Our state survey and roads agency maps roads, quarries and river banks from its regional offices, and buys by open tender under a four-year framework.
We ask for the design of a six-rotor survey drone with RTK satellite positioning and its own stabilised camera.

1. Volume is 300 aircraft a year. The rotor axes lie on a 1,200 mm circle.
2. It lifts a 3 kg instrument besides the camera. The instrument is 200 mm wide, 140 mm long and 230 mm high. It hangs under the middle on two rails 228 mm apart, each bolted by four M6 screws 42 and 86 mm ahead of and behind the middle. Spacers are allowed.
3. Take-off mass without the instrument is at most 12.5 kg.
4. It hovers for 25 minutes without the instrument and 18 minutes with it, on 80 % of the charge.
5. It flies on packs that we own: 44.4 V, 16 Ah, 4.0 kg, 156 mm wide, 66 mm high and 189 to 193 mm long, with XT90 plugs. They are changed without tools.
6. Full thrust is at least 1.8 times the laden weight. If one rotor fails, it still comes down level.
7. The camera looks straight down with the nose up to 25 degrees high. Every frame gets an RTK position. Heading must hold beside steel bridges.
8. The pilot has a view ahead, lamps for dusk and position lights. On a lost link the aircraft returns and lands.
9. It folds by hand into a vehicle locker of 750 x 700 x 600 mm.
10. It survives a landing that puts three times the laden weight on one side.
11. It works in sun, dust and light rain, up to 40 °C.
12. Regional workshops replace blades, motors, arms and landing legs with hand tools and no soldering.
13. The price aim is €11,000 each without packs, with tooling spread over the framework.

# The design

**What the aircraft must lift and survive**

I budget 11.0 kg with pack and camera, so 14.0 kg laden, or 137 N. Each rotor then hovers at 23 N. I size each for 46 N: 6 × 46 = 276 N, twice the laden weight.

If one rotor fails, the opposite one is throttled back too. Four rotors then carry 34 N each.

A hard landing puts 3 × 137 = 412 N on one skid, 206 N on each of its two struts.

**Getting 1,200 mm into a locker**

| Choice | Taken | Weighed | Why it loses |
|---|---|---|---|
| Transport | arms fold down | arms fold sideways | an arm laid along the hub crosses the next root, 189 mm away, so six arms must stack at different heights |
| | | arms unplug | six loose arms, and power contacts opened on every trip |
| Hub | moulded tub with a sheet deck | tub milled from solid | most of a block over 300 mm across becomes chips, 300 times a year |
| Speed controllers | in the pods | in the hub | three heavy motor leads, not two supply leads and a thin signal pair, would cross every fold |
| Fold lock | sprung lever | threaded collar | slow to work six times, and thrust already closes the joint |

The hinges lie 189 mm from the centre and 20.5 mm under the tubes' axes. The arms fold 80 degrees. At 90 degrees the side pods would hang about 210 mm out, where the skids run at 229 mm. With the blades swung back along the arms, the folded aircraft measures about 665 × 610 × 530 mm.

**Rotors and motors**

The propellers are 508 mm, which leaves 92 mm between neighbouring discs. Three turn each way, so their torques cancel.

At 46 N a propeller needs about 1.05 N m, an estimate to be tested. The motor has a 54 × 10 mm stator and is wound for 150 rpm/V, which gives 0.064 N m per ampere. Its rating is 0.65 N m, and 1.25 N m at the controller's 20 A limit. Laden hover takes about half of 1.05 N m, inside the rating. Flight on four rotors takes about 0.78 N m, which is for landing only. Two 6 × 15 × 5 mm bearings carry each shaft.

Hover power without the instrument: 18 N on a 0.203 m² disc draws air at 6.0 m/s, so six rotors need 6 × 18 × 6.0 = 650 W ideally. At an assumed 57 % overall efficiency that is 1.14 kW. The pack gives 0.8 × 710 = 568 Wh, or 30 minutes. Laden, the same working gives 1.64 kW and 21 minutes.

Each blade pulls at about 1.1 kN at 5,800 rpm, an estimate. A 7 mm steel pin, held in the hub below and by its 5 mm spigot in a plate above, takes it in double shear. The blades fold on these pins.

**Arms that thrust holds shut**

Thrust makes 46 × 0.411 = 18.9 N m about the hinge. The pivot is below the tube, so this presses the socket's face against the fork. The latch sees only arm weight and landing shock: 3 × 0.5 kg × 9.81 × 0.411 m is about 6 N m, or 140 N at 42.5 mm from the pivot.

The carbon tube is 26 mm outside and 24 mm inside, with a section modulus of 473 mm³. At the socket's mouth, 46 N × 372 mm gives 36 MPa.

Each fork is bolted to the hub's floor and to the deck, 42.5 mm higher. At its screws, 46 N × 0.46 m = 21 N m becomes a couple of about 500 N in each. The 1.5 mm aluminium deck therefore ties all six arms together, and it also draws heat from the radio.

**Legs, pack and instrument**

The struts are 18 mm carbon tubes with 1 mm walls, splayed 15 degrees. Where a strut leaves its socket, 206 N × 104 mm on 215 mm³ gives 100 MPa of bending. The skids are worked harder: they land on foam sleeves at their ends, so 206 N × 128 mm on the same section gives 123 MPa. A milled block carries each leg's moment up to the deck.

The pack slides in from behind over a lip. Its nose squeezes two 10 mm foam buffers by 1 to 5 mm, which takes up the 189 to 193 mm spread in length. A hook-and-loop strap holds the tail.

The instrument's screws pass the bay floor outside the bay wall, close to the four posts that carry the floor. Screw heads stand 3 mm proud underneath, so the rails need spacers.

**Camera and positioning**

Three hollow-shaft gimbal motors of 0.05 N m, 0.1 N m peak, turn the camera. A 0.2 kg camera 10 mm out of balance would ask for 0.02 N m. Tilt runs from 25 degrees up to 120 degrees down, so the camera still looks straight down with the nose 30 degrees high. Four silicone balls isolate the gimbal.

Two satellite antennas, 220 mm apart, give heading without relying on the compass. The camera's exposure pulse goes to the RTK receiver. The radio's antennas stand in the nylon bay, whose floor is not metal either.

**How the pieces are made**

| Pieces | Material | Process | What it asks of the shape |
|---|---|---|---|
| Hub, bay wall | PA6-GF30 | injection moulded | draft, ribs, screw limiters |
| Blades | PA6-GF30 | injection moulded | blunt edges, one mould for each hand |
| Canopy | ASA, for sunlight | injection moulded | even 2 mm wall |
| Nose, link covers; lenses | PC-ABS; PC | injection moulded | draft |
| Forks, sockets, levers, pods, propeller hubs | aluminium 6061-T6 | milled | inside corners to suit cutters |
| Pod caps | aluminium 6063-T6 | extruded, sawn | one constant section |
| Motor bases, bell caps, sleeves | aluminium 6061-T6 | turned | bearing seats on one axis |
| Flux rings; shafts | mild steel; stainless 420 | turned; shafts hardened and ground | shoulder for the magnets |
| Deck, gimbal links, payload bracket | aluminium 5052-H32 | laser cut, some bent | constant thickness |
| Bay floor | phenolic laminate | routed | flat |
| Arms, struts, skids | carbon tube | bought | clamped or bonded |

The price aim decides the split. Moulds serve 1,200 aircraft over the framework, so the large plastics and the blades carry them. Metal parts need no dies except the pod cap's.

**Power and leads**

The pack's XT90 plug is the only hard disconnect. Two 8 AWG leads feed a distribution board with a 25 A fuse for each arm. Two 14 AWG wires and a signal pair run inside each tube. An open coil in the hub gives slack for the fold. The flight controller handles return and landing.

**Assembly and service**

1. Bolt the forks, leg blocks, strut sockets and posts to the hub, then fit the nose and distribution board.
2. Build motors, pods and arms aside, pin each arm to its fork and plug it in.
3. Fit the equipped deck, then the gimbal, bay, legs, pack, canopy and propellers.

A motor comes off with four screws from under the pod and unplugs as it lifts. Blades are changed in matched pairs. A broken skid is changed with its two bonded tees.

**Check against the brief**

1. Rotor circle: met, 1,200 mm. The processes suit 300 a year.
2. Instrument: room and bolt pattern met, with spacers; 328 − 230 = 98 mm, less the spacers, stays free under it. The 3 kg lift is to be flown.
3. Mass: 11.0 kg by budget, to be weighed.
4. Hover: 30 and 21 minutes worked, to be tested.
5. Packs: met for 189 to 193 mm, without tools; the 156 × 66 mm section goes between guides 160 mm apart and under a hood 68 mm above the pad.
6. Thrust: 2.0 times worked, to be tested; top speed falls as the pack empties. Rotor failure is to be tested: thrust suffices, but heading control is largely lost and 0.78 N m exceeds the motors' 0.65 N m rating. How long they stand that, and how the flight controller keeps the aircraft level, must be worked out first.
7. Camera angle: met without the instrument, 30 degrees. A full-size instrument's lower front edge lies only about 31 degrees behind the camera's straight-down line, so with the nose 25 degrees high it stands 31 − 25 = 6 degrees from the middle of the frame and enters any view over 12 degrees from front to back: missed with such an instrument. Before release the payload bracket must hang the gimbal lower; how far has to be worked out from the lens's widest survey view and then tested, and a longer bracket may shake more. The model does not have the lower gimbal yet. Frame positions and heading are to be tested too.
8. View, lamps and position lights: fitted. Return on a lost link is to be tested.
9. Locker: met by the bare aircraft, about 665 × 610 × 530 mm; its case is still to be drawn.
10. Hard landing: not shown yet. 100 MPa in the strut and 123 MPa in the skid must be set against the tube maker's bending strength; the whole gear is to be drop-tested.
11. Weather: to be tested. Motor bases have O-rings, but the hub is only splash-protected, so its boards need a protective coating, which has yet to be specified. The controllers' heat in the closed pods needs the 40 °C test.
12. Service: met, no soldering. An arm's plug lies under the deck, so changing an arm means undoing four canopy screws and 16 deck screws.
13. Price: not costed, so whether €11,000 is met stays open until parts, tooling and assembly are priced before release. Moulds spread over 1,200 aircraft, bent-sheet links and bought tubes serve it.

A hazard in folding sets the legs' length. With the hub 40 mm lower, the folded pods would hang about 31 mm below the skids. The aircraft would have to be folded while held up, and hands among loose arms under 11 kg can be crushed. The struts are therefore 411 mm long: the aircraft stands on its skids while it is folded, and on level ground the pods stay about 8 mm clear, less the squeeze of the foam sleeves. Their foam must be chosen firm enough to keep that gap open. The folded side pods pass the skids with 28 mm to spare.

Only the arms' own weight keeps them folded, so each aircraft needs a fitted case that holds them, which isn't in the model yet. With 30 mm walls it would measure about 725 × 670 × 590 mm, which the locker takes.

design.py (build123d, millimetres) builds the pieces and their assembly, and ends with product, the parts list, where each made piece names the folder of its shop programs. Its other words: bodies: what moves as one, the first standing still; joins: how the copies of a body hold; joints: a tree, each at 0 in the pose drawn; stops: copies that meet at the end of a range; springs: their two ends; cables: drawn only; order: each copy with the way it comes from, and how far; show: about six seconds of the product at work; carries: the load of its use; yearly: how many are made in a year; spec: the ratings, loads, sizes and flows of such a product; drives: what moves each axis; tools: tool points with their payload; balances: it walks, flies, swims or balances. Part 1 of 4:

FILE: design.py
"""Hexacopter survey drone with RTK, 1200 mm wheelbase. The nose points to -y; the arms lie at 0, 60 ... 300 degrees from +x."""

import functools
import math

from build123d import *


# ---------------------------------------------------------------- layout
ARM_COUNT = 6
ARM_ANGLES = [360 // ARM_COUNT * k for k in range(ARM_COUNT)]
ROTOR_R = 600
ARM_Z = 465
HINGE_R = 189
CLEAR = {2: 2.2, 2.5: 2.9, 3: 3.4, 4: 4.5}  # clearance holes
PITCH = {2: 0.4, 2.5: 0.45, 3: 0.5, 4: 0.7}
CLAMP_PLAY = 0.05  # a split bore is this much wider than its tube
SLIT = 1
LEAD_IN = 0.4
BLEND = 5.5  # inside corners of deep milled outlines
CORNER = 3.2  # inside corners of shallow ones
DRAFT = 1
SHUT_OFF = 3  # the lean of a moulded opening's edges, where steel shuts on steel
POCKET_CORNER, BOSS_FILLET = 1.6, 0.6  # upright inside corners of the nylon mouldings, and the roots of their bosses

# ---------------------------------------------------------------- canopy
CANOPY_Z, CANOPY_H, CANOPY_WALL = 444, 83, 2
CANOPY_APOTHEM, CANOPY_REACH = 145, 165
CANOPY_BOSS = (31, 29)  # half width of an arm boss at its root and at its face
CANOPY_CORNER, CANOPY_EDGE = 4, 1.5
CANOPY_FILLET = CANOPY_WALL / 2  # under the roof
SPINE_X, SPINE_Y = 46, 95
SIDE_SLOPE, END_SLOPE = 15, 28
BROW_TOP, BROW_FOOT = (30.5, 135, 73.5), (35, 145, 56.5)
RECESS_X, RECESS_Y, RECESS_Z, RECESS_CORNER, RECESS_DRAFT = 71, 79, 65, 8, 12
ARCH_R = 21.5
CANOPY_SCREWS = [(x, y) for x in (-94, 94) for y in (-74, 74)]
SEAL = (70, 8, 3)
SEAL_Z = 470
SEAL_SIDES = (30, 90, 150, 210, 330)

# ---------------------------------------------------------------- hub body and deck
BODY_Z, BODY_H, BODY_WALL, BODY_FLOOR = 440, 45.5, 2.5, 3
BODY_APOTHEM, BODY_REACH, BODY_BOSS = 140, 160.5, 24.5
BODY_FOOT_REACH = 158.5  # the open ends of the arm bosses lean out from here
BODY_FILLET, SEAT_PLAY = BODY_WALL / 2, 0.2
RIB, RIB_H, RING_RIB_APOTHEM, RAIL, RAIL_H, RAIL_RISE = 1.8, 6, 76, 2.4, 30, 30
BRACE_H, BRACE_Y = 12, 7.5  # the ribs on each side of a leg block
INSERT_D, INSERT_L, INSERT_BOSS = 4, 6, 8
LEAD_OPENING, LEAD_OPENING_Y = (34, 40), 52
PLUG_SLOT, PLUG_SLOT_Y = (20, 6), -95  # the leads of the gimbal and of the radio's antennas pass with their plugs on
# Compression limiters carry a screw's preload through the nylon and peg what it holds: bore, outside and flange for each thread
LIMITERS, LIMITER_FLANGE = {3: (3.2, 4.5, 7), 4: (4.3, 6, 10)}, 1
LEG_BLOCK, LEG_SPIGOT, LEG_SPIGOT_PLAY, LEG_BLOCK_SEAT, LEG_BLOCK_BORE = (25, 10), (22, 7), 0.2, 7, 7.5
DECK_Z, DECK_T = BODY_Z + BODY_H, 1.5
DECK_TOP = DECK_Z + DECK_T
DECK_SLOT, DECK_SLOT_X = (18, 70), 46
STANDOFF_L = 20

# ---------------------------------------------------------------- nose
NOSE_W, NOSE_H, NOSE_D, NOSE_WALL, NOSE_Z = 95, 28, 37, 2, 461.5
NOSE_BLOCK, NOSE_SLOPE = (52, 34), 30  # the raised middle, and the slope of its front edges
LAMP_X, LAMP_D, LAMP_RIM = 31, 15, 17
EYE_D, EYE_OUT, EYE_BODY = 16, 6, 19
NOSE_SCREWS = [(-16, 6), (16, -6)]
NOSE_CABLE = (16, 6, 8)  # hole in the hub's front wall: across, up, diameter
PCB_T, NOSE_PLAY = 1.6, 0.4  # optics and camera stand clear of the lamp board
LAMP_BOARD, CAMERA_PORT = (86, 22), (-10, -5)

# ---------------------------------------------------------------- arm hinge; origin in the middle of the joint face, x outward
TUBE_D, TUBE_WALL, TUBE_L = 26, 1, 373  # the tube ends 2 short of the motor's bell
BARREL_R, HINGE_BORE = 14.5, 21
PIVOT_Z, PIVOT_D, LUG_R, FOLD = -20.5, 5, 5.5, 80  # a few degrees further, the side pods would meet the skids
BUSH_D, BUSH_L, BUSH_FLANGE, BUSH_T = 7, 5, 11, 1
LUG_W, FORK_GAP, FORK_W = 10, 12.2, 19.8
PIN_SHOULDER, PIN_THREAD = 20, 7
FORK_TAIL_X, FORK_PLATE_X, FORK_PLATE_T, FORK_PLATE_W = -65, -30, 2.5, 43
FORK_FOOT_Z, FORK_TOP_Z = BODY_Z + BODY_FLOOR - ARM_Z, DECK_Z - ARM_Z
FORK_FOOT_W, FORK_FOOT_T, FORK_TAIL_R, FORK_PAD_W = 41, 8, 13, 10
FORK_SCREWS = [(x, y) for x in (-58, -38) for y in (-16, 16)]
DECK_SCREW_X = (-57, -40)
LINER_BORE, LINER_L, LINER_FLANGE, LINER_SEAT = 17, 5, 23, (23.2, 0.8)  # nylon lines each mouth that the leads slide over
PLATFORM_W, PLATFORM_Z = 17, 16.5
SOCKET_L, SOCKET_RING_R, SOCKET_RING_L, SOCKET_FLOOR = 39, 15.5, 14, 5
SOCKET_RIB_W, SOCKET_RIB_Z = 9.6, 17
HEEL_R, HEEL_LAND, HEEL_TIP, MOUTH_CHAMFER = 13, 3, 2, 1
EAR_X, EAR_L, EAR_Z, PINCH_X, PINCH_Z = 33, 10, -22.5, 33.5, -18.5
LOCK_SCREW_X = 30
SAW_D = 50

# ---------------------------------------------------------------- latch; the lever's origin is its pivot
LATCH_AT, LATCH_PIN_D, LATCH_EAR_R, LATCH_EARS_W, LATCH_OPEN = (-4, 22), 3, 4, 11.4, 35
CATCH_R, CATCH_D, DOWEL_L = 15, 4, 16
CATCH_LUG_R, CATCH_RAMP, CATCH_SCREW_L, CATCH_POINT, CATCH_PLAY = 12.85, 6, 5, 2.25, 0.05  # the play is set by the screw in the lug
LEVER_L, LEVER_W, LEVER_NECK_W, LEVER_GAP = 56, 17, 15, 11.8
LEVER_TOP, LEVER_WEB, LEVER_TOE_R = 8.5, 3, 6.5
LEVER_BOTTOM, LEVER_RELIEF = PLATFORM_Z + 1 - LATCH_AT[1], -2
LEVER_WAIST, LEVER_NOSE = (18, 28), 4
GRIP_W, GRIP_L = 31, 5
SPRING_WIRE, SPRING_R, SPRING_PITCH, SPRING_TURNS, SPRING_FREE, SPRING_SLOT = 1.2, 4.3, 1.25, 5, -38, 8  # 85 N mm on the shut lever
SPRING_LEGS, ARBOR = (9, 7.5), (6, 3.2, 6)

# ---------------------------------------------------------------- pod; origin where the rotor's axis meets the tube's
POD_R, POD_FOOT_R, POD_WALL = 31, 26, 2
POD_TOP, POD_STEP, POD_BOTTOM, POD_FLOOR, POD_FOOT_EDGE = 12, -6, -18.5, 2.5, 0.8
POD_LEDGE, POD_DRAIN = -2, 2.5  # the well under the ledge takes capacitors 12.5 high
TUBE_END = HINGE_R + SOCKET_FLOOR + TUBE_L - ROTOR_R
CRADLE_END, CRADLE_R, CRADLE_W, CRADLE_GAP, NECK_W = -63, 15, 40, 0.6, 34
CAP_FLANGE, CAP_RIB_W, CAP_RIB_Z, CAP_END = 4.3, 8, 16.5, TUBE_END - 1
CAP_SCREWS = [(x, y) for x in (-58, -39) for y in (-17, 17)]
CAP_LOCKS = (-55, -42)
SPOT_D = 6
POD_PASSAGE, POD_PASSAGE_L, POD_BUSH_L = 18, 11, 4
MOTOR_SCREW_R, LOBE_R, MOTOR_SCREW_SEAT = 21.5, 4.2, -13
ESC_R, ESC_SCREWS, ESC_NOTCH = 28.5, [(0, -23.5), (0, 23.5)], 5.2
ESC_INPUTS = [(-18.5, -5), (-18.5, 5), (-21.5, 0)]  # plus, minus and signal
WINDOW, LENS_Z = (20, 11), 2  # the window reaches 3 below the lights
LENS, LENS_OUT, LENS_CORNER = (26, 14), 3.5, 3
LENS_WALL, LENS_PRISM = 2.4, 10  # the wall thickens toward its foot, which turns the light downward
LIGHT_R, LIGHT_ANGLES = 27, (3.5, 10.5)  # side-emitting LEDs on the speed controller's rim, red on one side and green on the other

# ---------------------------------------------------------------- motor, in the pod's coordinates
BASE_Z, BASE_R, BASE_TUBE_D, BASE_SHOULDER_D, BASE_TOP, BASE_LIP_D = 7.5, 28.95, 19, 23, 26.2, 12.5
LEAD_HOLE_AT, LEAD_HOLE_D, PLUG_KEY_D = (17, 0), 10, 3
PHASE_PIN_R, PHASE_PIN_D, PHASE_PIN_L, MOTOR_SOCKET_H = 2.8, 2, 4, 5  # the motor plugs into its controller as its base goes home
PLUG_FACE_Z, PLUG_CUPS_Z, PLUG_BACK_Z, PLUG_HOLLOW = 4.9, 6.2, 9, 8.4
MOTOR_DOWEL_R, MOTOR_DOWEL_ANGLES, MOTOR_DOWEL_D, MOTOR_DOWEL_L, MOTOR_DOWEL_HOLE = 25.5, (-45, 45), 2, 12, (2.1, 8.5)  # they enter the pod nearly 4 before the plug's pins meet their socket
LEAD_CHANNEL_R, LEAD_CHANNEL_W, LEAD_CHANNEL_DEPTH, LEAD_CHANNEL_SPAN = 15.2, 6, 2, 180  # the winding's ends lie in it with their slack
PHASE_LEAD_D, PHASE_LEAD_BEND = 1.8, 5.5  # the winding's own enamelled strands, 1.3 mm2 in a thin sleeve: 0.2 W each at 20 A
WINDING_ENDS, WINDING_END_R = [(15.6, -75), (13.3, 120), (15.6, 75)], 16.9  # for each phase, its track in the channel and the angle of its first coil
O_RING, O_RING_Z, O_GROOVE_D, O_GROOVE_W = (55, 1.5), 9.6, 55.7, 2
SHAFT_D, SHAFT_HEAD_D, SHAFT_HEAD_H, SHAFT_END = 6, 8, 2, 4.8
BEARING_D, BEARING_W, BEARING_RACE = 15, 5, 8.9
UPPER_BEARING_Z, WAVE_H, SLEEVE_BORE = 20, 0.6, 12.5
SHIM_T, CLIP_T, CLIP_GROOVE_D, CLIP_GROOVE_W = 0.5, 0.7, 5.7, 0.8
STATOR_D, STATOR_Z, STATOR_H, SLOTS, POLES = 54, 15, 10, 24, 28
COIL, COIL_R, COIL_OUT = (6.4, 3.8), 21.5, 2.2
MAGNET_BORE, RING_BORE, MAGNET_SHOULDER = 55, 59, 58
BELL_Z, RING_TOP, VANE_TOP, BELL_TOP, SEAT_Z = 12.7, 27, 29.5, 31, 32
VANES, VANE_W, VANE_R, BELL_HUB_D, BELL_BOSS_D, SEAT_D = 10, 3, 26, 22, 8.4, 24
VANE_RELIEF_D, VANE_RELIEF = STATOR_D + 2, 1.3  # the vanes are cut away by this much to clear the stator
PRESS, RING_FIT = 0.02, 0.015  # interference of ground pins in reamed holes, and of a bearing's outer ring (N7)
TURNED_PRESS, BOND = 0.08, 0.06  # interference between two turned faces, and play of a bonded seat
BUSH_LIP = 0.6  # the flange of a nylon bush

# ---------------------------------------------------------------- propeller, 20 x 7 inch
BLADE_BOLT_R, HUB_W, HUB_T, HUB_POST, HUB_SCREW_R = 22, 16, 4.7, (14, 6.6), 7.5
ROOT_R, ROOT_T, ROOT_NECK, ROOT_END, WASHER_T, HUB_PLATE_T = 8, 5.5, 14, 30, 0.8, 2.5
BLADE_PIN_D, BLADE_PIN_HEAD, BLADE_SPIGOT_D, BLADE_SPIGOT_PLAY, BLADE_PIN_THREAD, BLADE_BOLT_L = 7, (9, 0.8), 5, 0.04, 7, 6
ROOT_BORE, ROOT_PLAY, BLADE_WASHER, BLADE_SPRING, BLADE_SPRING_SEAT = 7.2, 0.4, (12, 7.2), (12, 9), (12.2, 1.3)  # a wave washer in the hub lifts the root against the friction washer, as thrust does
HUB_H = HUB_T + ROOT_PLAY + ROOT_T + WASHER_T
BLADE_Z = SEAT_Z + HUB_T + ROOT_PLAY + ROOT_T / 2
GATE_FLAT = 0.4  # where the gate is trimmed
BLADE_EDGE = 0.8  # the edges are blunt
BLADE_FOLD = (-122.5, 119.5)
# Radius, chord, pitch angle, thickness, lead and rise of the chord's middle. The blade leaves its root level, so that its 1.1 kN of pull at 5800 rpm
# hardly bends the neck: 33 MPa there, and 16 in hover.
BLADE_ROWS = [(36, 16, 9, 5.4, 0.5, -0.3), (45, 25, 20, 5, 1, -0.1), (57, 38, 23, 4.6, 2, 0.2), (72, 46, 21, 4.2, 2.5, 0.4), (95, 45, 16.5, 4, 1.5, 0.7),
              (125, 40, 13, 3.6, 0.5, 1.6), (160, 33.5, 10, 3, -0.5, 3), (200, 26, 8, 2.4, -1.5, 5.4), (232, 20, 7, 2, -2, 8.6), (246, 16, 6.6, 1.7, -2.5, 10.6), (254, 9, 6.4, 1.4, -4, 12)]
TURNS = [1, -1, 1, -1, 1, -1]  # seen from above, 1 is counter-clockwise; three of each hand, so that the torques cancel

# ---------------------------------------------------------------- landing gear
LEG_D, LEG_WALL, STRUT_L, SKID_L = 18, 1, 411, 470  # the folded pods hang clear of the ground
TRACK, STRUT_Y, SPLAY = 457.44, 60, 15
SLEEVE_D, SLEEVE_L, SLEEVE_BORE_D, SLEEVE_RIM = 36, 70, 16.5, 3
SKID_Z = SLEEVE_D / 2
LEG_SPAN = (BODY_Z - SKID_Z) / math.cos(math.radians(SPLAY))  # along a strut, from the skid's axis to the hub's floor
STRUT_TOP_X = TRACK / 2 - (BODY_Z - SKID_Z) * math.tan(math.radians(SPLAY))
COLLAR_R, COLLAR_EAR_W, COLLAR_EAR_H, COLLAR_EAR_X, COLLAR_SCREW_X, COLLAR_FLAT = 10.75, 10, 7, 18.5, 15, 11
TEE_H, TEE_FLOOR, TEE_RING_R, TEE_RING_W, TEE_BLOCK_W, TEE_BLOCK_Z = 31, 12, 11, 16, 24, (6, 13)
STRUT_SOCKET_L, STRUT_TAB_X, STRUT_TAB_W, STRUT_TAB_Z, STRUT_SCREW_PITCH = 37, -21, 11, -5, 15

# ---------------------------------------------------------------- battery bay
FLOOR_Z, FLOOR_T = 328, 3
BAY_Z, BAY_H, BAY_WALL, BAY_DRAFT, BAY_FRONT, BAY_REAR = FLOOR_Z + FLOOR_T, 98, 2.4, 1, -125, 120
BAY_SIDE = [(100, -96), (95, -90), (95, -74), (102, -67), (102, -53), (95, -46), (95, -19), (100, -13)]  # the front half of a ribbed side
BAY_FLANGE_X, BAY_FLANGE_Y = 80, -112
BAY_FILLET, EAR_FILLET = BAY_WALL / 2, 1
BAY_GATE, GATE_RELIEF_D = (0, -117), 8  # the wall's sprue mark stands free in a hole of the floor
BAY_SCREWS = [(s * x, y) for s in (-1, 1) for x, y in ((90, -108), (90, 0), (90, 108))]
BAY_BOSS_D, BAY_BOSS_H, BAY_PILOT = 6.4, 9, 2.4
VENT, VENT_Z = (106, 2.5), (27, 46, 65)
SIDE_SLOT, SIDE_SLOT_AT = (3, 57), (-107, 49)
BAY_PLUG_Z = 77
# Four lugs on the sides and two on the front tie the wall to the hub, so that it takes the side load off the posts
SIDE_EARS, SIDE_EAR_D, SIDE_LUG_Y = [(x, y) for x in (-101.5, 101.5) for y in (-84, 84)], 9, (72, 96)
FRONT_EAR_D, FRONT_LUG_X, EAR_T, EAR_INSET, LUG_DRAFT = 12, (55, 78), 3, 2, 5
BATTERY_GUIDE_H, BATTERY_LIP_H, BATTERY_TIP = 12, 7, 1.7  # ribs beside the pack and behind it, and the degrees that it tips to pass the lip
FLOOR_SIDE = [(100, BAY_FRONT), (100, -108), (108, -104), (121, -92)]
FLOOR_HOLES, FLOOR_HOLE_D = [(s * 114, y) for s in (-1, 1) for y in (-86, -42, 42, 86)], 6.5
FLOOR_SMALL_HOLES = SIDE_EARS + [(x, y) for x in (-101.5, 101.5) for y in (-32, 32)]
POSTS, POST_D, POST_THREAD = [(x, y) for x in (-110, 110) for y in (-77, 77)], 6, 9
BATTERY, BATTERY_Y, BATTERY_HANDLE = (156, 191, 66), 21, (80, 20, 10)
PAD, PAD_CORNER, PAD_T = (140, 180), 8, 2
STRAP_W, STRAP_T, STRAP_Y, STRAP_SLOT_X, STRAP_SLOT_W = 20, 1.2, 88, 86.5, 4.5  # one strap at the bay's mouth, behind the guides
# The pack's nose slides under the hood of a bent stop and squeezes two foam buffers, which press its tail on the lip: packs 189 to 193 long fit
STOP_W, STOP_T, STOP_BEND, STOP_FOOT, STOP_HOOD, STOP_PLAY = 90, 2, 2, 24, 26, 2
STOP_RAMP, STOP_RAMP_L, STOP_WINDOW, STOP_SCREW_X = 25, 12, (40, 46), 32
BUFFER, BUFFER_SQUEEZE, BUFFER_Z = (20, 25, 10), 3, 28
XT90_Y, XT90_SCREW_X, XT90_PITCH, XT90_H = 104, 16, 11, 12

# ---------------------------------------------------------------- payload bracket and gimbal; the gimbal's origin is where its axes cross
GIMBAL_AT = (0, -207, 318)
BRACKET_Z, BRACKET_T, BRACKET_BEND = 418, 2.5, 2.5
BRACKET_W, BRACKET_FRONT, BRACKET_HEEL, BRACKET_WEB_Y, BRACKET_REAR, BRACKET_TAB_W = 98, -236, -135, -127, -100, 88
BRACKET_RAIL = (9, 16)  # height of the side rails at the front and at the heel
BRACKET_SLOT, BRACKET_SLOT_Y = (6, 36), -191
BRACKET_SCREWS = [(x, y) for x in (-24, 24) for y in (-119, -106)]
WEB_HOLES, WEB_HOLE_Z = (-32, -16, 0, 16, 32), 428
DAMPER_H, DAMPER_D, DAMPER_NECK, DAMPER_RIM, DAMPER_LIP = 12, 13, 6, 9, 1.5
GIMBAL_DAMPERS = [(x, y) for x in (-38, 38) for y in (-20, 35)]
PLATE_T = 2
GM_D, GM_H, GM_BORE, GM_BASE_PCD, GM_BELL_PCD, GM_THREAD = 25, 12, 5, 18, 12, 4.5
LINK_T, LINK_W, LINK_NECK, LINK_BEND = 3, 14, 18, 4
BALL_R, BALL_FLAT, BALL_REAR, BALL_BORE, BALL_FLOOR = 26, 21, 23, 32, 19
LENS_BARREL_R, BARREL_END, BEZEL_L, BEZEL_SPIGOT, GLASS_D, GLASS_T = 18.5, -29, 4, 3, 29, 1.5
BARREL_GROOVES, BARREL_GROOVE = (-22, -25.5), (0.8, 0.4)
CAMERA_SCREW_X = 6
CARD_SLOT, CARD_Z, CARD_NOSE = (16, 4), 6, 2  # for a microSD card, 11 x 1, in the camera's back
YOKE_X, YOKE_Y = BALL_FLAT + GM_H, 35
YOKE_STOCK, YOKE_FACED_Y = 0.5, 13  # the yoke's two pads are milled parallel after bending
YOKE_PAD_T = LINK_T - YOKE_STOCK
# Dowels stop each gimbal axis about two degrees past its range
STOP_PIN_D, STOP_PIN_L, PAN_STOP_Y, ROLL_STOPS, TILT_STOP_Y, TILT_GROOVE = 2, 18, -17, [(-14.5, 4), (14.5, 4)], 10.5, 2.5
PAN, ROLL, TILT = (-150, 150), (-40, 40), (-120, 25)  # the camera holds straight down with the nose 30 degrees up
IDLER_D, IDLER_W, IDLER_RACE, IDLER_X, IDLER_CLEAR, TRUNNION_L = 11, 5, 6.9, -25.5, 2.5, 10
PAN_ARM_Y, PAN_ARM_Z, PAN_ARM_KNEE = YOKE_Y + LINK_T + GM_H, 58, 20
GIMBAL_BASE, GIMBAL_BASE_Z, GIMBAL_BASE_WALL, GIMBAL_BASE_FLOOR = (42, 50, 13), PAN_ARM_Z + LINK_T + GM_H, 2, 3
GIMBAL_BASE_SCREWS = [(x, y) for x in (-16.5, 16.5) for y in (-20.5, 20.5)]
GIMBAL_BOARD, GIMBAL_BOARD_X, GIMBAL_BOARD_LIFT, GIMBAL_BOARD_T, GIMBAL_BOARD_HOLE = (36, 33), 15.5, 3.5, 1.2, 13  # the looms rise through the hole
LOOM_SOCKET, LOOM_SOCKET_R = (4, 5, 3), 8  # one for each loom, open toward the hole
# The sockets in the base's rear notch, each with its place across, width, depth and height: XT30 and JST GH8
GIMBAL_SOCKETS, GIMBAL_NOTCH_W = {"gimbal supply": (-7, 10.2, 10, 5.2), "gimbal": (5.5, 13.3, 4.5, 4.2)}, 26
CABLE_HOLE, CABLE_BORE, TRUNNION_HOLE = GM_BORE + 1, 4.3, 9.5
SHELL_BUSH_X, SHELL_BUSH_L = BALL_FLAT - 0.2, 6
YOKE_CABLE = 22  # the leads cross a link this far from a motor's axis
LOOM_BEND, LOOM_RISE, LOOM_LIE, LOOM_PITCH = 5.5, 3.7, 0.8, 1.35  # the looms' height over a link where they leave a bore, and where they are clipped to it
LOOM_CLIP, LOOM_CLIP_BRIDGE, LOOM_CLIP_WAY, YOKE_CLIP_X, PAN_CLIP_Y = (4, 10, 0.8), (6, 2.6), (4.2, 1.6), 18, 21
COVER_H, COVER_WALL, COVER_EDGE = 6.5, 1.2, 3

# ---------------------------------------------------------------- electrics in the hub
PDB_APOTHEM, PDB_Z = 58, BODY_Z + BODY_FLOOR + 7
PDB_SCREWS = [(x, y) for x in (-46, 46) for y in (-26.5, 26.5)]
PDB_LEADS, PDB_LEAD_HOLE, WIRE_HOLE = [(-8, 46), (8, 46)], 4.5, 2.2
PDB_PORTS = {"controller": (-26, -9), "event": (-26, 11), "radio": (27, -14), "nose": (9, -53), "gimbal": (7, -45), "gimbal supply": (-8, -44)}
SUPPLY_SOCKET_L, SUPPLY_SOCKET_H = 14, 5.2  # XT30, right-angle, open to the front
ARM_PLUG, ARM_PLUG_R, ARM_PLUG_PINS = (24, 15, 6), 47, [(2, -2.5), (2, 2.5)]
FC, FC_PLATE, FC_DAMPERS = (39, 54, 16), (58, 88), [(x, y) for x in (-22, 22) for y in (-37, 37)]
FC_Z = DECK_TOP + DAMPER_H + PLATE_T
MODULE, MODULE_X, MODULE_SCREW = (38, 58, 13), 88, 22
ANTENNA_D, ANTENNA_H, ANTENNA_Y, ANTENNA_SCREW, ANTENNA_LIFT, ANTENNA_THREAD = 50, 14, 110, 14, 15, 7  # their tops stand level with the flight controller's, 220 apart
COMPASS, COMPASS_Y = (24, 16, 7), -130
DIPOLE, DIPOLE_X, DIPOLE_Z = (35, 9, 1), 86, 380  # upright in the front corners of the nylon bay, where each sees past one side of the pack

BOTTOM = (Align.CENTER, Align.CENTER, Align.MIN)
UP, DOWN = (0, 0, 1), (0, 0, -1)


def tan(degrees):
    return math.tan(math.radians(degrees))


def polar(radius, degrees, centre=(0, 0)):
    return centre[0] + radius * math.cos(math.radians(degrees)), centre[1] + radius * math.sin(math.radians(degrees))


def ring_of(radius, count, start=0):
    return [polar(radius, start + 360 * k / count) for k in range(count)]


def turned(point, degrees):
    return polar(point[1], degrees + 90, polar(point[0], degrees))


def hole(at, along, diameter, depth):
    with Locations(Plane(origin=at, z_dir=along)):
        Cylinder(diameter / 2, depth, align=BOTTOM, mode=Mode.SUBTRACT)


def lead_in(at, along, diameter, size=LEAD_IN):
    with Locations(Plane(origin=at, z_dir=along)):
        Cone(diameter / 2 + size, diameter / 2 - size / 2, 1.5 * size, align=BOTTOM, mode=Mode.SUBTRACT)


def tapped(at, along, size, depth):
    """A blind thread, with its core hole three pitches deeper."""
    hole(at, along, size, depth)
    hole(at, along, size - PITCH[size], depth + 3 * PITCH[size])


def patch(x0, x1, y0, y1, mode=Mode.ADD):
    with Locations(((x0 + x1) / 2, (y0 + y1) / 2)):
        Rectangle(abs(x1 - x0), abs(y1 - y0), mode=mode)


def block(x0, x1, y0, y1, z0, z1, mode=Mode.ADD):
    with Locations(((x0 + x1) / 2, (y0 + y1) / 2, (z0 + z1) / 2)):
        Box(abs(x1 - x0), abs(y1 - y0), abs(z1 - z0), mode=mode)


def outline(*points, mode=Mode.ADD):
    clockwise = sum((b[0] - a[0]) * (b[1] + a[1]) for a, b in zip(points, points[1:] + points[:1])) > 0
    Polygon(*(points[::-1] if clockwise else points), align=None, mode=mode)


def corners(sketch, inside):
    """The inside corners of a sketch, or the outside ones."""
    def filled(v):
        return sum(any(f.is_inside(p) for f in sketch.faces()) for p in ring_of_points(v))

    def ring_of_points(v):
        return [(v.X + x, v.Y + y, 0) for x, y in ring_of(0.05, 36, 3)]

    return [v for v in sketch.vertices() if (filled(v) > 19 if inside else filled(v) < 17)]


def is_crease(edge, part):
    a, b = [face.normal_at(edge @ 0.5) for face in part.faces() if any(edge.is_same(e) for e in face.edges())]
    return a.get_angle(b) > 3


def tangent(point, centre, radius, side):
    """Where a line from the point touches the circle."""
    dx, dy = point[0] - centre[0], point[1] - centre[1]
    return polar(radius, math.degrees(math.atan2(dy, dx) + side * math.acos(radius / math.hypot(dx, dy))), centre)


# ================================================================ canopy, hub and nose
def hub_outline(apothem, reach, root_half, face_half):
    """A hexagon with a boss for an arm at each corner."""
    root = (apothem - root_half / 2) / math.cos(math.radians(30))
    return [turned(p, a) for a in ARM_ANGLES for p in ((root, -root_half), (reach, -face_half), (reach, face_half), (root, root_half))]


@functools.cache
def canopy_form(inset):
    """The canopy as a solid, or with the wall as inset the room under it."""
    ridge = Vector(SPINE_X, SPINE_Y, CANOPY_H)
    top, foot, across = Vector(BROW_TOP), Vector(BROW_FOOT), Vector(1, 0, 0)
    spine = Plane(ridge, z_dir=UP)
    roof_faces = [spine, Plane(ridge, z_dir=(tan(SIDE_SLOPE), 0, 1)), Plane(ridge, z_dir=(0, tan(END_SLOPE), 1))]
    brow_faces = [spine, Plane(ridge, z_dir=across.cross(top - ridge)), Plane(top, z_dir=across.cross(foot - top)), Plane(ridge, z_dir=(foot - ridge).cross(top - ridge))]
    with BuildPart() as roof:
        block(0, 200, 0, 200, 0, 100)
        for face in roof_faces:
            split(bisect_by=face.offset(-inset), keep=Keep.BOTTOM)
    with BuildPart() as brow:
        block(0, SPINE_X - inset / 4, SPINE_Y - 10, 200, 30, 100)
        for face in brow_faces:
            split(bisect_by=face.offset(-inset), keep=Keep.BOTTOM)
    with BuildPart() as crown:
        add([roof.part, brow.part])
        mirror(about=Plane.YZ)
        mirror(about=Plane.XZ)
    with BuildPart() as form:
        with BuildSketch() as plan:
            outline(*hub_outline(CANOPY_APOTHEM - inset, CANOPY_REACH - inset, *(w - inset for w in CANOPY_BOSS)))
            hollow, proud = corners(plan, True), corners(plan, False)
            fillet(hollow, CANOPY_CORNER + inset)
            fillet([v for v in plan.vertices() if any((Vector(v) - Vector(p)).length < 0.01 for p in proud)], CANOPY_CORNER + 1 - inset)
        extrude(amount=CANOPY_H + 1, taper=DRAFT)
        add(crown.part, mode=Mode.INTERSECT)
        for side in (-1, 1):
            grow = inset * (1 / math.cos(math.radians(RECESS_DRAFT)) - tan(RECESS_DRAFT))
            with BuildSketch(Plane.XY.offset(RECESS_Z - inset)):
                with Locations((side * (RECESS_X + 40), 0)):
                    RectangleRounded(80 + 2 * grow, 2 * (RECESS_Y + grow), RECESS_CORNER + grow)
            extrude(amount=CANOPY_H - RECESS_Z + 5, taper=-RECESS_DRAFT, mode=Mode.SUBTRACT)
        creases = form.edges().filter_by(lambda e: e.bounding_box().min.Z > 1 and is_crease(e, form.part))
        if inset:  # the blunt creases that run up to the spine stay as they are
            fillet(creases.filter_by(lambda e: e.bounding_box().max.Z < CANOPY_H - inset - 1), CANOPY_FILLET)
        else:
            fillet(creases, CANOPY_EDGE)
    return form.part


ARCH_Z, NOTCH_Z = ARM_Z - 1 - CANOPY_Z, NOSE_Z - CANOPY_Z
NOTCH_TOP = NOTCH_Z + NOSE_BLOCK[1] / 2 + 0.5


def arch_sides(x, z, radius):
    """The leaning sides of an opening in the canopy's rim, up to the circles at x and -x."""
    touch = polar(radius, SHUT_OFF, (x, z))
    foot = (touch[0] + (touch[1] + 1) * tan(SHUT_OFF), -1)
    outline(foot, touch, (-touch[0], touch[1]), (-foot[0], foot[1]))


@functools.cache
def canopy_openings():
    """The arches over the arm roots, the notch for the nose and the screw holes."""
    nose_x, nose_r = (NOSE_W - NOSE_H) / 2, NOSE_H / 2 + 0.5
    with BuildPart() as cuts:
        for angle in ARM_ANGLES:
            with BuildSketch(Plane.YZ.rotated((0, 0, angle)).offset(CANOPY_REACH - 2 * CANOPY_WALL)):
                with Locations((0, ARCH_Z)):
                    Circle(ARCH_R)
                arch_sides(0, ARCH_Z, ARCH_R)
            extrude(amount=4 * CANOPY_WALL)
        with BuildSketch(Plane.XZ.offset(CANOPY_APOTHEM - 2 * CANOPY_WALL)):
            with Locations((0, NOTCH_Z)):
                SlotCenterToCenter(2 * nose_x, 2 * nose_r)
            arch_sides(nose_x, NOTCH_Z, nose_r)
            half = NOSE_BLOCK[0] / 2 + 0.5
            outline((-half - 1, NOTCH_Z), (half + 1, NOTCH_Z), (half, NOTCH_TOP), (-half, NOTCH_TOP))
        extrude(amount=4 * CANOPY_WALL)
        with Locations(*[(x, y, RECESS_Z - CANOPY_WALL - 1) for x, y in CANOPY_SCREWS]):
            Cylinder(CLEAR[3] / 2, CANOPY_WALL + 2, align=BOTTOM)
    return cuts.part


def make_canopy():
    with BuildPart() as canopy:
        add(canopy_form(0))
        add(canopy_form(CANOPY_WALL), mode=Mode.SUBTRACT)
        add(canopy_openings(), mode=Mode.SUBTRACT)
    return canopy.part


def make_canopy_seal():
    with BuildPart() as seal:
        Box(*SEAL, align=BOTTOM)
    return seal.part


STRUT_SCREWS = [(s * (STRUT_TOP_X - d), y) for s in (-1, 1) for y in (-STRUT_Y, STRUT_Y) for d in (0, STRUT_SCREW_PITCH)]
FOOT_SCREWS = [turned((HINGE_R + x, y), a) for a in ARM_ANGLES for x, y in FORK_SCREWS]
FRONT_EARS = sorted(FOOT_SCREWS, key=lambda p: p[1])[:2]  # the two foremost screws hold the bay's front as well
LEG_BLOCKS = [(s * (STRUT_TOP_X - STRUT_SCREW_PITCH / 2), y) for s in (-1, 1) for y in (-STRUT_Y, STRUT_Y)]
UNDER_INSERTS = BRACKET_SCREWS + SIDE_EARS
XT90_SCREWS = [(s * XT90_SCREW_X, XT90_Y) for s in (-1, 1)]
BOSS_TOP = PDB_Z - BODY_Z
# The nose sits square on the front wall, which leans by its draft: x across, y up, z forward.
NOSE_PLACE = Plane((0, -BODY_APOTHEM - (NOSE_Z - BODY_Z) * tan(DRAFT), NOSE_Z), x_dir=(1, 0, 0), z_dir=(0, -1, -tan(DRAFT))).location


def body_plan(z, inset):
    """The hub's outline at a height; with an inset it runs out through the ends of the arm bosses."""
    grow = z * tan(DRAFT) - inset
    return hub_outline(BODY_APOTHEM + grow, BODY_FOOT_REACH + z * tan(SHUT_OFF) + 4 * inset, BODY_BOSS + grow, BODY_BOSS + grow)


@functools.cache
def body_form(inset=0, low=0, high=BODY_H):
    """The hub as a solid, or with the wall as inset the room in it, open at the arms."""
    with BuildPart() as form:
        for z in (low, high):
            with BuildSketch(Plane.XY.offset(z)):
                outline(*body_plan(z, inset))
        loft(ruled=True)
        if not inset:  # the roots of the arm bosses
            fillet(form.edges().group_by(Axis.Z)[1].sort_by_distance((0, 0, 0))[:2 * ARM_COUNT], BODY_FILLET)
    return form.part


def body_pockets(braces=()):
    """The pockets between the hub's wall, its ring rib, the two rails of each arm and the braces at the given y."""
    channel = BODY_BOSS - BODY_WALL + BODY_FLOOR * tan(DRAFT)
    with BuildPart() as pockets:
        with BuildSketch(Plane.XY.offset(BODY_FLOOR)) as plan:
            outline(*body_plan(BODY_FLOOR, BODY_WALL))
            for y in braces:
                patch(-BODY_REACH, BODY_REACH, y - RIB / 2, y + RIB / 2, Mode.SUBTRACT)
            with PolarLocations(0, ARM_COUNT):
                patch(0, BODY_REACH, -channel - RAIL, channel + RAIL, Mode.SUBTRACT)
                patch(0, BODY_REACH + 10, -channel, channel)
            RegularPolygon(RING_RIB_APOTHEM + RIB, ARM_COUNT, major_radius=False, rotation=30, mode=Mode.SUBTRACT)
            RegularPolygon(RING_RIB_APOTHEM, ARM_COUNT, major_radius=False, rotation=30)
            fillet(plan.vertices(), POCKET_CORNER)
        extrude(amount=BODY_H, taper=-DRAFT)
        fillet(pockets.edges().group_by(Axis.Z)[0], BODY_FILLET)
    return pockets.part


@functools.cache
def body_as_moulded():
    """The hub: a ribbed tub with a channel for each hinge fork."""
    ring_top = BODY_FLOOR + RIB_H
    with BuildPart() as headroom:  # over the ribs; the rails rise from the ring toward the wall
        for rise in (0, RAIL_H - RIB_H):
            with BuildSketch(Plane.XY.offset(ring_top + rise)):
                RegularPolygon(RING_RIB_APOTHEM + 2 * RIB + rise / tan(RAIL_RISE), ARM_COUNT, major_radius=False, rotation=30)
        loft(ruled=True)
        add(body_form(BODY_WALL, BODY_FLOOR + RAIL_H, BODY_H + 1))
    with BuildPart() as over_braces:
        add(body_pockets())
        split(bisect_by=Plane.XY.offset(BODY_FLOOR + BRACE_H))
    with BuildPart() as body:
        add(body_form())
        add(headroom.part & body_form(BODY_WALL, BODY_FLOOR, BODY_H + 1), mode=Mode.SUBTRACT)
        add(over_braces.part, mode=Mode.SUBTRACT)
        add(body_pockets([y + s * BRACE_Y for y in (-STRUT_Y, STRUT_Y) for s in (-1, 1)]), mode=Mode.SUBTRACT)
        with Locations(*[(x, y, BODY_FLOOR) for x, y in PDB_SCREWS + UNDER_INSERTS]):
            Cone(INSERT_BOSS / 2, INSERT_BOSS / 2 - 0.2, BOSS_TOP - BODY_FLOOR, align=BOTTOM)
        fillet(body.edges().filter_by(GeomType.CIRCLE).filter_by(lambda e: abs(e.radius - INSERT_BOSS / 2) < 0.01), BOSS_FILLET)
        with BuildSketch(Plane.XY.offset(BODY_FLOOR)):  # flat seats, where a leg block or a limiter's flange stands close to the wall
            with Locations(*LEG_BLOCKS):
                Rectangle(*(size + SEAT_PLAY for size in LEG_BLOCK))
            with Locations(*POSTS):
                Circle((LIMITERS[3][2] + SEAT_PLAY) / 2)
        extrude(amount=BODY_FILLET, mode=Mode.SUBTRACT)
        for x, y in PDB_SCREWS:
            hole((x, y, BOSS_TOP), DOWN, INSERT_D, INSERT_L + 1.5)
        for x, y in UNDER_INSERTS:
            hole((x, y, 0), UP, INSERT_D, INSERT_L + 1.5)
        with BuildSketch():
            with Locations((0, LEAD_OPENING_Y)):
                RectangleRounded(*LEAD_OPENING, 10)
            with Locations((0, PLUG_SLOT_Y)):
                RectangleRounded(*PLUG_SLOT, 1.5)
            with Locations(*LEG_BLOCKS):
                SlotOverall(*(size + LEG_SPIGOT_PLAY for size in LEG_SPIGOT))
            for size, points in ((4, FOOT_SCREWS), (3, POSTS)):
                with Locations(*points):
                    Circle(LIMITERS[size][1] / 2)
            with Locations(*XT90_SCREWS):
                Circle(CLEAR[3] / 2)
        extrude(amount=BODY_FLOOR, mode=Mode.SUBTRACT)
    return body.part


def nose_holes():
    """Place, direction and size of the holes in the hub's front wall."""
    place = Pos(0, 0, -BODY_Z) * NOSE_PLACE
    return [((place * Pos(x, y)).position, -Plane(place).z_dir, d) for x, y, d in [(*p, CLEAR[3]) for p in NOSE_SCREWS] + [NOSE_CABLE]]


def make_hub_body():
    with BuildPart() as body:
        add(body_as_moulded())
        for at, along, diameter in nose_holes():
            hole(at - along, along, diameter, BODY_WALL + 2)
    return body.part


def make_leg_block():
    """A pillar from a strut's socket through the floor to the deck: the leg's moment reaches the hub as a couple, 44 apart."""
    with BuildPart() as pillar:
        with BuildSketch():
            SlotOverall(*LEG_SPIGOT)
        extrude(amount=BODY_FLOOR)
        chamfer(pillar.edges().group_by(Axis.Z)[0], LEAD_IN)
        with Locations((0, 0, BODY_FLOOR)):
            Box(*LEG_BLOCK, BODY_H - BODY_FLOOR, align=BOTTOM)
        for s in (-1, 1):
            hole((s * STRUT_SCREW_PITCH / 2, 0, 0), UP, CLEAR[4], LEG_BLOCK_SEAT)
            hole((s * STRUT_SCREW_PITCH / 2, 0, LEG_BLOCK_SEAT), UP, LEG_BLOCK_BORE, BODY_H)
        tapped((0, 0, BODY_H), DOWN, 4, 10)
    return pillar.part


DECK_SCREWS = [p for x in DECK_SCREW_X for p in ring_of(HINGE_R + x, ARM_COUNT)] + LEG_BLOCKS
MODULE_SCREWS = [(s * MODULE_X, y) for s in (-1, 1) for y in (-MODULE_SCREW, MODULE_SCREW)]
ANTENNA_SCREWS = [(x, s * ANTENNA_Y) for s in (-1, 1) for x in (-ANTENNA_SCREW, ANTENNA_SCREW)]


def make_deck():
    """The top chord of arms and legs, and the radio's heat sink."""
    with BuildPart() as deck:
        with BuildSketch() as plan:
            outline(*hub_outline(BODY_APOTHEM + 0.5, BODY_REACH + 0.5, BODY_BOSS + 0.5, BODY_BOSS + 0.5))
            fillet(plan.vertices(), CORNER)
            with Locations((-DECK_SLOT_X, 0), (DECK_SLOT_X, 0)):
                SlotOverall(DECK_SLOT[1], DECK_SLOT[0], rotation=90, mode=Mode.SUBTRACT)
            with Locations(*DECK_SCREWS):
                Circle(CLEAR[4] / 2, mode=Mode.SUBTRACT)
            with Locations(*CANOPY_SCREWS, *MODULE_SCREWS, *ANTENNA_SCREWS):
                Circle(CLEAR[3] / 2, mode=Mode.SUBTRACT)
            with Locations(*FC_DAMPERS):
                Circle(DAMPER_NECK / 2, mode=Mode.SUBTRACT)
        extrude(amount=DECK_T)
    return deck.part


LAMP_BOARD_TOP = STANDOFF_L + PCB_T
OPTIC_Z = LAMP_BOARD_TOP + NOSE_PLAY


@functools.cache
def nose_form(inset=0):
    """The nose as a solid, or with the wall as inset the room in it."""
    with BuildPart() as middle:
        with BuildSketch():
            Rectangle(NOSE_BLOCK[0] - 2 * inset, NOSE_BLOCK[1] - 2 * inset)
        extrude(amount=NOSE_D - 2 * NOSE_WALL + 1 - inset / 2, taper=DRAFT)
        for s in (-1, 1):
            split(bisect_by=Plane((0, s * (NOSE_H / 2 - 1), NOSE_D - 2 * NOSE_WALL), z_dir=(0, s, tan(NOSE_SLOPE))).offset(-inset), keep=Keep.BOTTOM)
    with BuildPart() as form:
        with BuildSketch():
            SlotOverall(NOSE_W - 2 * inset, NOSE_H - 2 * inset)
        extrude(amount=NOSE_D - inset, taper=DRAFT)
        if not inset:
            fillet(form.edges().group_by(Axis.Z)[-1], NOSE_WALL)
        add(middle.part)
    return form.part


def make_nose_housing():
    inner = NOSE_D - NOSE_WALL
    with BuildPart() as nose:
        add(nose_form())
        add(nose_form(NOSE_WALL), mode=Mode.SUBTRACT)
        with Locations(*[(x, y, LAMP_BOARD_TOP) for x, y in NOSE_SCREWS]):
            Cone(INSERT_BOSS / 2, INSERT_BOSS / 2 + 0.15, inner - LAMP_BOARD_TOP, align=BOTTOM)
            Cylinder(INSERT_D / 2, INSERT_L + 1, align=BOTTOM, mode=Mode.SUBTRACT)
            Cone(INSERT_D / 2 - 0.2, INSERT_D / 2 - 0.45, inner - LAMP_BOARD_TOP, align=BOTTOM, mode=Mode.SUBTRACT)  # cored to the wall
        for y in (-1, 1):  # ribs that keep the camera upright
            with BuildSketch(Plane.XY.offset(inner)):
                for x in (-6, 6):
                    patch(x - 0.6, x + 0.6, y * (EYE_BODY / 2 + 0.1), y * (NOSE_H / 2 - NOSE_WALL))
            extrude(amount=-3)
        for x, diameter in ((-LAMP_X, LAMP_D), (0, EYE_D), (LAMP_X, LAMP_D)):
            hole((x, 0, inner), UP, diameter + 0.2, NOSE_WALL)
    return nose.part


def make_lamp_board():
    with BuildPart() as board:
        with BuildSketch():
            SlotOverall(*LAMP_BOARD)
            with Locations(*NOSE_SCREWS):
                Circle(1.6, mode=Mode.SUBTRACT)
            Circle(3, mode=Mode.SUBTRACT)  # for the camera's lead
        extrude(amount=PCB_T)
    return board.part


def make_lamp_optic():
    length = NOSE_D - NOSE_WALL - OPTIC_Z
    with BuildPart() as optic:
        Cylinder(LAMP_RIM / 2, length, align=BOTTOM)
        Cylinder(LAMP_D / 2, length + NOSE_WALL, align=BOTTOM)
        hole((0, 0, 0), UP, 11, 4)
        with Locations((0, 0, length + NOSE_WALL - 1.5)):
            Cone(3, LAMP_D / 2 - 1.5, 1.5, align=BOTTOM, mode=Mode.SUBTRACT)
    return optic.part


def make_pilot_camera():
    length = NOSE_D - NOSE_WALL - OPTIC_Z
    with BuildPart() as camera:
        with BuildSketch():
            RectangleRounded(EYE_BODY, EYE_BODY, 2)
        extrude(amount=length)
        Cylinder(EYE_D / 2, length + NOSE_WALL + EYE_OUT, align=BOTTOM)
        chamfer(camera.edges().group_by(Axis.Z)[-1], 0.8)
        hole((0, 0, length + NOSE_WALL + EYE_OUT), DOWN, EYE_D - 5, 0.8)
    return camera.part


# ================================================================ arm hinge and latch
PIVOT = (0, PIVOT_Z)
# The heel's land lies flat on the underside of the fork when the arm is folded.
HEEL = polar(HEEL_R, 180 + FOLD - math.degrees(math.asin((-BARREL_R - PIVOT_Z) / HEEL_R)), PIVOT)
CATCH_FACE_X = LATCH_AT[0] + CATCH_R - CATCH_D / 2 - CATCH_PLAY

def make_hinge_fork():
    plate_front = FORK_PLATE_X + FORK_PLATE_T
    lx, lz = LATCH_AT
    with BuildPart() as side:  # the side view, ahead of the plate
        with BuildSketch(Plane.XZ) as view:
            patch(plate_front, 0, -BARREL_R, PLATFORM_Z)
            with Locations(LATCH_AT):
                Circle(LATCH_EAR_R)
            patch(lx - LATCH_EAR_R, 0, 0, lz)
            with Locations(PIVOT):
                Circle(LUG_R)
            heel = (-13, -BARREL_R)
            outline(heel, tangent(heel, PIVOT, LUG_R, 1), PIVOT, (0, -BARREL_R))
            fillet(view.vertices().sort_by_distance(heel)[0], CORNER)
        extrude(amount=FORK_PLATE_W, both=True)
    with BuildPart() as fork:
        with BuildSketch(Plane.YZ.offset(plate_front)) as front:
            Circle(BARREL_R)
            patch(-PLATFORM_W / 2, PLATFORM_W / 2, 0, PLATFORM_Z)
            patch(-FORK_W / 2, FORK_W / 2, 0, PIVOT_Z - LUG_R - 1)
            fillet(corners(front, True), BLEND)
            patch(-LATCH_EARS_W / 2, LATCH_EARS_W / 2, 0, lz + LATCH_EAR_R + 1)
        extrude(amount=LUG_R + 1 - plate_front)
        add(side.part, mode=Mode.INTERSECT)
        block(plate_front, LUG_R, -FORK_GAP / 2, FORK_GAP / 2, -BARREL_R, PIVOT_Z - LUG_R, Mode.SUBTRACT)
        block(plate_front, 0, -SPRING_SLOT / 2, SPRING_SLOT / 2, PLATFORM_Z, lz + LATCH_EAR_R, Mode.SUBTRACT)
        block(FORK_PLATE_X, plate_front, -FORK_PLATE_W / 2, FORK_PLATE_W / 2, FORK_FOOT_Z, FORK_TOP_Z)
        with BuildSketch(Plane.YZ.offset(FORK_TAIL_X)) as tail:
            Circle(FORK_TAIL_R)
            patch(-FORK_PAD_W / 2, FORK_PAD_W / 2, FORK_FOOT_Z, FORK_TOP_Z)
            patch(-FORK_FOOT_W / 2, FORK_FOOT_W / 2, FORK_FOOT_Z, FORK_FOOT_Z + FORK_FOOT_T)
            for s in (-1, 1):  # one sweep from the barrel to the foot
                centre = (s * math.sqrt((FORK_TAIL_R + BLEND) ** 2 - (FORK_FOOT_Z + FORK_FOOT_T + BLEND) ** 2), FORK_FOOT_Z + FORK_FOOT_T + BLEND)
                outline((0, 0), centre, (centre[0], FORK_FOOT_Z), (0, FORK_FOOT_Z))
                with Locations(centre):
                    Circle(BLEND, mode=Mode.SUBTRACT)
            fillet([v for v in corners(tail, True) if v.Y > 0], BLEND)
        extrude(amount=FORK_PLATE_X - FORK_TAIL_X)
        hole((FORK_TAIL_X, 0, 0), (1, 0, 0), HINGE_BORE, -FORK_TAIL_X)
        lead_in((FORK_TAIL_X, 0, 0), (1, 0, 0), HINGE_BORE, MOUTH_CHAMFER)
        hole((0, 0, 0), (-1, 0, 0), *LINER_SEAT)
        hole((0, -FORK_W, PIVOT_Z), (0, 1, 0), PIVOT_D + 0.03, 2 * FORK_W)
        hole((lx, -FORK_W, lz), (0, 1, 0), LATCH_PIN_D + 0.1, 2 * FORK_W)
        for x, y in FORK_SCREWS:
            hole((x, y, FORK_FOOT_Z), UP, 4, FORK_FOOT_T + 3)
        for x in DECK_SCREW_X:
            hole((x, 0, FORK_TOP_Z), DOWN, 4, FORK_TOP_Z - HINGE_BORE / 2 + 1)
    return fork.part


SOCKET_SAW = (SOCKET_L - 2, -TUBE_D / 2 + 5 - SAW_D / 2)  # middle of the slitting saw at the end of its cut


def make_arm_socket():
    lx, lz = LATCH_AT
    lug_top = lz + LEVER_TOP - LEVER_WEB
    gusset = (SOCKET_RING_L + 2, -SOCKET_RING_R)
    with BuildPart() as side:
        with BuildSketch(Plane.XZ) as view:
            with Locations(LATCH_AT):
                Circle(CATCH_LUG_R)  # the catch pin climbs this lug's ramp and drops behind it
            outline((0, 0), (SOCKET_L, 0), (SOCKET_L, lug_top), (CATCH_RAMP, lug_top), (0, SOCKET_RIB_Z), mode=Mode.INTERSECT)
            patch(0, SOCKET_L, -SOCKET_RING_R, SOCKET_RIB_Z)
            patch(EAR_X - EAR_L / 2, EAR_X + EAR_L / 2, 0, EAR_Z)
            fillet([v for v in corners(view, True) if v.X < EAR_X], CORNER)
            patch(EAR_X, SOCKET_L, 0, EAR_Z)
            fillet([v for v in view.vertices() if abs(v.Y - EAR_Z) < 0.01], 2)
            with Locations(PIVOT):
                Circle(LUG_R)
            land, tip = polar(HEEL_LAND, FOLD, HEEL), polar(HEEL_TIP, FOLD - 90, HEEL)
            outline(land, HEEL, tip, tangent(tip, PIVOT, LUG_R, 1), PIVOT, tangent(land, PIVOT, LUG_R, -1))
            outline(gusset, tangent(gusset, PIVOT, LUG_R, -1), PIVOT, (0, gusset[1]))
        extrude(amount=FORK_PLATE_W, both=True)
    with BuildPart() as socket:
        for radius, start, end in ((SOCKET_RING_R, -HEEL_R, SOCKET_RING_L), (BARREL_R, SOCKET_RING_L, SOCKET_L)):
            with BuildSketch(Plane.YZ.offset(start)) as front:
                Circle(radius)
                patch(-SOCKET_RIB_W / 2, SOCKET_RIB_W / 2, 0, lug_top + 1)
                patch(-LUG_W / 2, LUG_W / 2, 0, PIVOT_Z - HEEL_R)
                fillet(corners(front, True), BLEND)
            extrude(amount=end - start)
        add(side.part, mode=Mode.INTERSECT)
        for s in (-1, 1):
            hole((0, s * LUG_W / 2, PIVOT_Z), (0, s, 0), BUSH_FLANGE + 1.5, FORK_W)  # seats for the bushes' flanges
            lead_in((0, s * LUG_W / 2, PIVOT_Z), (0, -s, 0), BUSH_D, 0.3)
        hole((0, -LUG_W, PIVOT_Z), (0, 1, 0), BUSH_D, 2 * LUG_W)
        hole((0, 0, 0), (1, 0, 0), HINGE_BORE, SOCKET_L)
        hole((0, 0, 0), (1, 0, 0), *LINER_SEAT)
        hole((0, 0, lz), (1, 0, 0), 4, CATCH_R)
        hole((SOCKET_FLOOR, 0, 0), (1, 0, 0), TUBE_D + CLAMP_PLAY, SOCKET_L)
        lead_in((SOCKET_L, 0, 0), (-1, 0, 0), TUBE_D + CLAMP_PLAY)
        hole((SOCKET_SAW[0], -SLIT / 2, SOCKET_SAW[1]), (0, 1, 0), SAW_D, SLIT)
        hole((PINCH_X, 0, PINCH_Z), (0, -1, 0), CLEAR[3], FORK_W)
        hole((PINCH_X, -LUG_W / 2, PINCH_Z), (0, -1, 0), SPOT_D, FORK_W)
        hole((PINCH_X, 0, PINCH_Z), (0, 1, 0), 3, FORK_W)
        hole((LOCK_SCREW_X, 0, SOCKET_RIB_Z), DOWN, 3, SOCKET_RIB_Z - TUBE_D / 2 + 1)
    return socket.part


LEVER_SPRING_X = SPRING_R + SPRING_WIRE / 2


def make_latch_lever():
    # The toe meets the fork's platform when the lever is open.
    toe = polar(LEVER_TOE_R, 180 - LATCH_OPEN + math.degrees(math.asin((LATCH_AT[1] - PLATFORM_Z) / LEVER_TOE_R)))
    web = LEVER_TOP - LEVER_WEB
    with BuildPart() as plan:
        with BuildSketch(Plane.XY.offset(LEVER_BOTTOM)) as view:
            half = [(-LEVER_TOE_R - 1, LEVER_W / 2), (LEVER_WAIST[0], LEVER_W / 2), (LEVER_WAIST[1], LEVER_NECK_W / 2), (LEVER_L, LEVER_NECK_W / 2)]
            outline(*half, *[(x, -y) for x, y in half[::-1]])
        extrude(amount=LEVER_TOP - LEVER_BOTTOM)
        with BuildSketch(Plane.XY.offset(web)) as grip:
            patch(LEVER_WAIST[1], LEVER_L, -LEVER_NECK_W / 2, LEVER_NECK_W / 2)
            patch(LEVER_L - GRIP_L, LEVER_L, -GRIP_W / 2, GRIP_W / 2)
            fillet(corners(grip, True), CORNER)
            fillet([v for v in grip.vertices() if abs(v.Y) > GRIP_W / 2 - 0.01], 1.2)
        extrude(amount=LEVER_WEB)
    with BuildPart() as lever:
        with BuildSketch(Plane.XZ) as view:
            Circle(-LEVER_BOTTOM)
            outline(toe, tangent(toe, (0, 0), -LEVER_BOTTOM, 1), (0, 0), (0, LEVER_BOTTOM), (CATCH_R + 4, LEVER_BOTTOM), (CATCH_R + 8, LEVER_RELIEF), (LEVER_L - 17, LEVER_RELIEF),
                    (LEVER_L - 13, LEVER_BOTTOM), (LEVER_L - 5, LEVER_BOTTOM), (LEVER_L - 2, LEVER_RELIEF + 2), (LEVER_L, web), (LEVER_L, LEVER_TOP), (LEVER_NOSE, LEVER_TOP), (toe[0] + 1, 2))
            fillet([v for v in view.vertices() if abs(v.Y - LEVER_RELIEF) < 0.01], BLEND)
        extrude(amount=GRIP_W, both=True)
        add(plan.part, mode=Mode.INTERSECT)
        block(-LEVER_TOE_R - 1, LEVER_L, -LEVER_GAP / 2, LEVER_GAP / 2, LEVER_BOTTOM, web, Mode.SUBTRACT)
        with BuildSketch(Plane.XY.offset(web)):  # the open nose, where the spring's leg bears
            with Locations((LEVER_SPRING_X - 10, 0)):
                RectangleRounded(20, LEVER_GAP, 2.2)
        extrude(amount=LEVER_WEB, mode=Mode.SUBTRACT)
        hole((0, -LEVER_W, 0), (0, 1, 0), LATCH_PIN_D - PRESS, 2 * LEVER_W)
        hole((CATCH_R, -LEVER_W, 0), (0, 1, 0), CATCH_D - PRESS, 2 * LEVER_W)
    return lever.part


# The spring lies about its own z. One leg slopes down to the fork's platform, the other stands against the lever's web.
SPRING_SLOPE = math.degrees(math.asin((LATCH_AT[1] - PLATFORM_Z - SPRING_WIRE / 2) / math.hypot(SPRING_LEGS[0], SPRING_R)) - math.atan2(SPRING_R, SPRING_LEGS[0]))
SPRING_WRAP = 360 * SPRING_TURNS + 90 - SPRING_SLOPE
SPRING_LENGTH = SPRING_PITCH * SPRING_WRAP / 360
SPRING_START = polar(SPRING_R, SPRING_SLOPE - 90)
SPRING_TIPS = [(*polar(SPRING_LEGS[0], SPRING_SLOPE + 180, SPRING_START), 0), (SPRING_R, SPRING_LEGS[1], SPRING_LENGTH)]


def make_latch_spring():
    with BuildPart() as spring:
        with BuildSketch(Plane.XY.offset(-SPRING_WIRE / 2)):
            Circle(SPRING_R + SPRING_WIRE / 2)
            Circle(SPRING_R - SPRING_WIRE / 2, mode=Mode.SUBTRACT)
        extrude(amount=SPRING_LENGTH + SPRING_WIRE)
        for root, tip in zip(((*SPRING_START, 0), (SPRING_R, 0, SPRING_LENGTH)), SPRING_TIPS):
            with Locations(Plane(root, z_dir=Vector(tip) - Vector(root))):
                Cylinder(SPRING_WIRE / 2 - 0.005, (Vector(tip) - Vector(root)).length, align=BOTTOM)
    return spring.part


def tube(diameter, bore, length):
    with BuildPart() as part:
        with BuildSketch():
            Circle(diameter / 2)
            Circle(bore / 2, mode=Mode.SUBTRACT)
        extrude(amount=length)
    return part.part


def make_arm_tube():
    with BuildPart() as arm:
        with BuildSketch(Plane.YZ):
            Circle(TUBE_D / 2)
            Circle(TUBE_D / 2 - TUBE_WALL, mode=Mode.SUBTRACT)
        extrude(amount=TUBE_L)
        for x in (LOCK_SCREW_X - SOCKET_FLOOR, *(TUBE_L - TUBE_END + x for x in CAP_LOCKS)):
            hole((x, 0, 0), UP, 3.1, TUBE_D)  # for the screws that keep the motor upright
    return arm.part


# ================================================================ pod
MOTOR_SCREWS, MOTOR_DOWELS = ring_of(MOTOR_SCREW_R, 4, 45), [polar(MOTOR_DOWEL_R, a) for a in MOTOR_DOWEL_ANGLES]
PLUG_KEY = polar(LEAD_HOLE_D / 2, 0, LEAD_HOLE_AT)
ESC_PHASES = [polar(PHASE_PIN_R, a, LEAD_HOLE_AT) for a in (-60, 180, 60)]
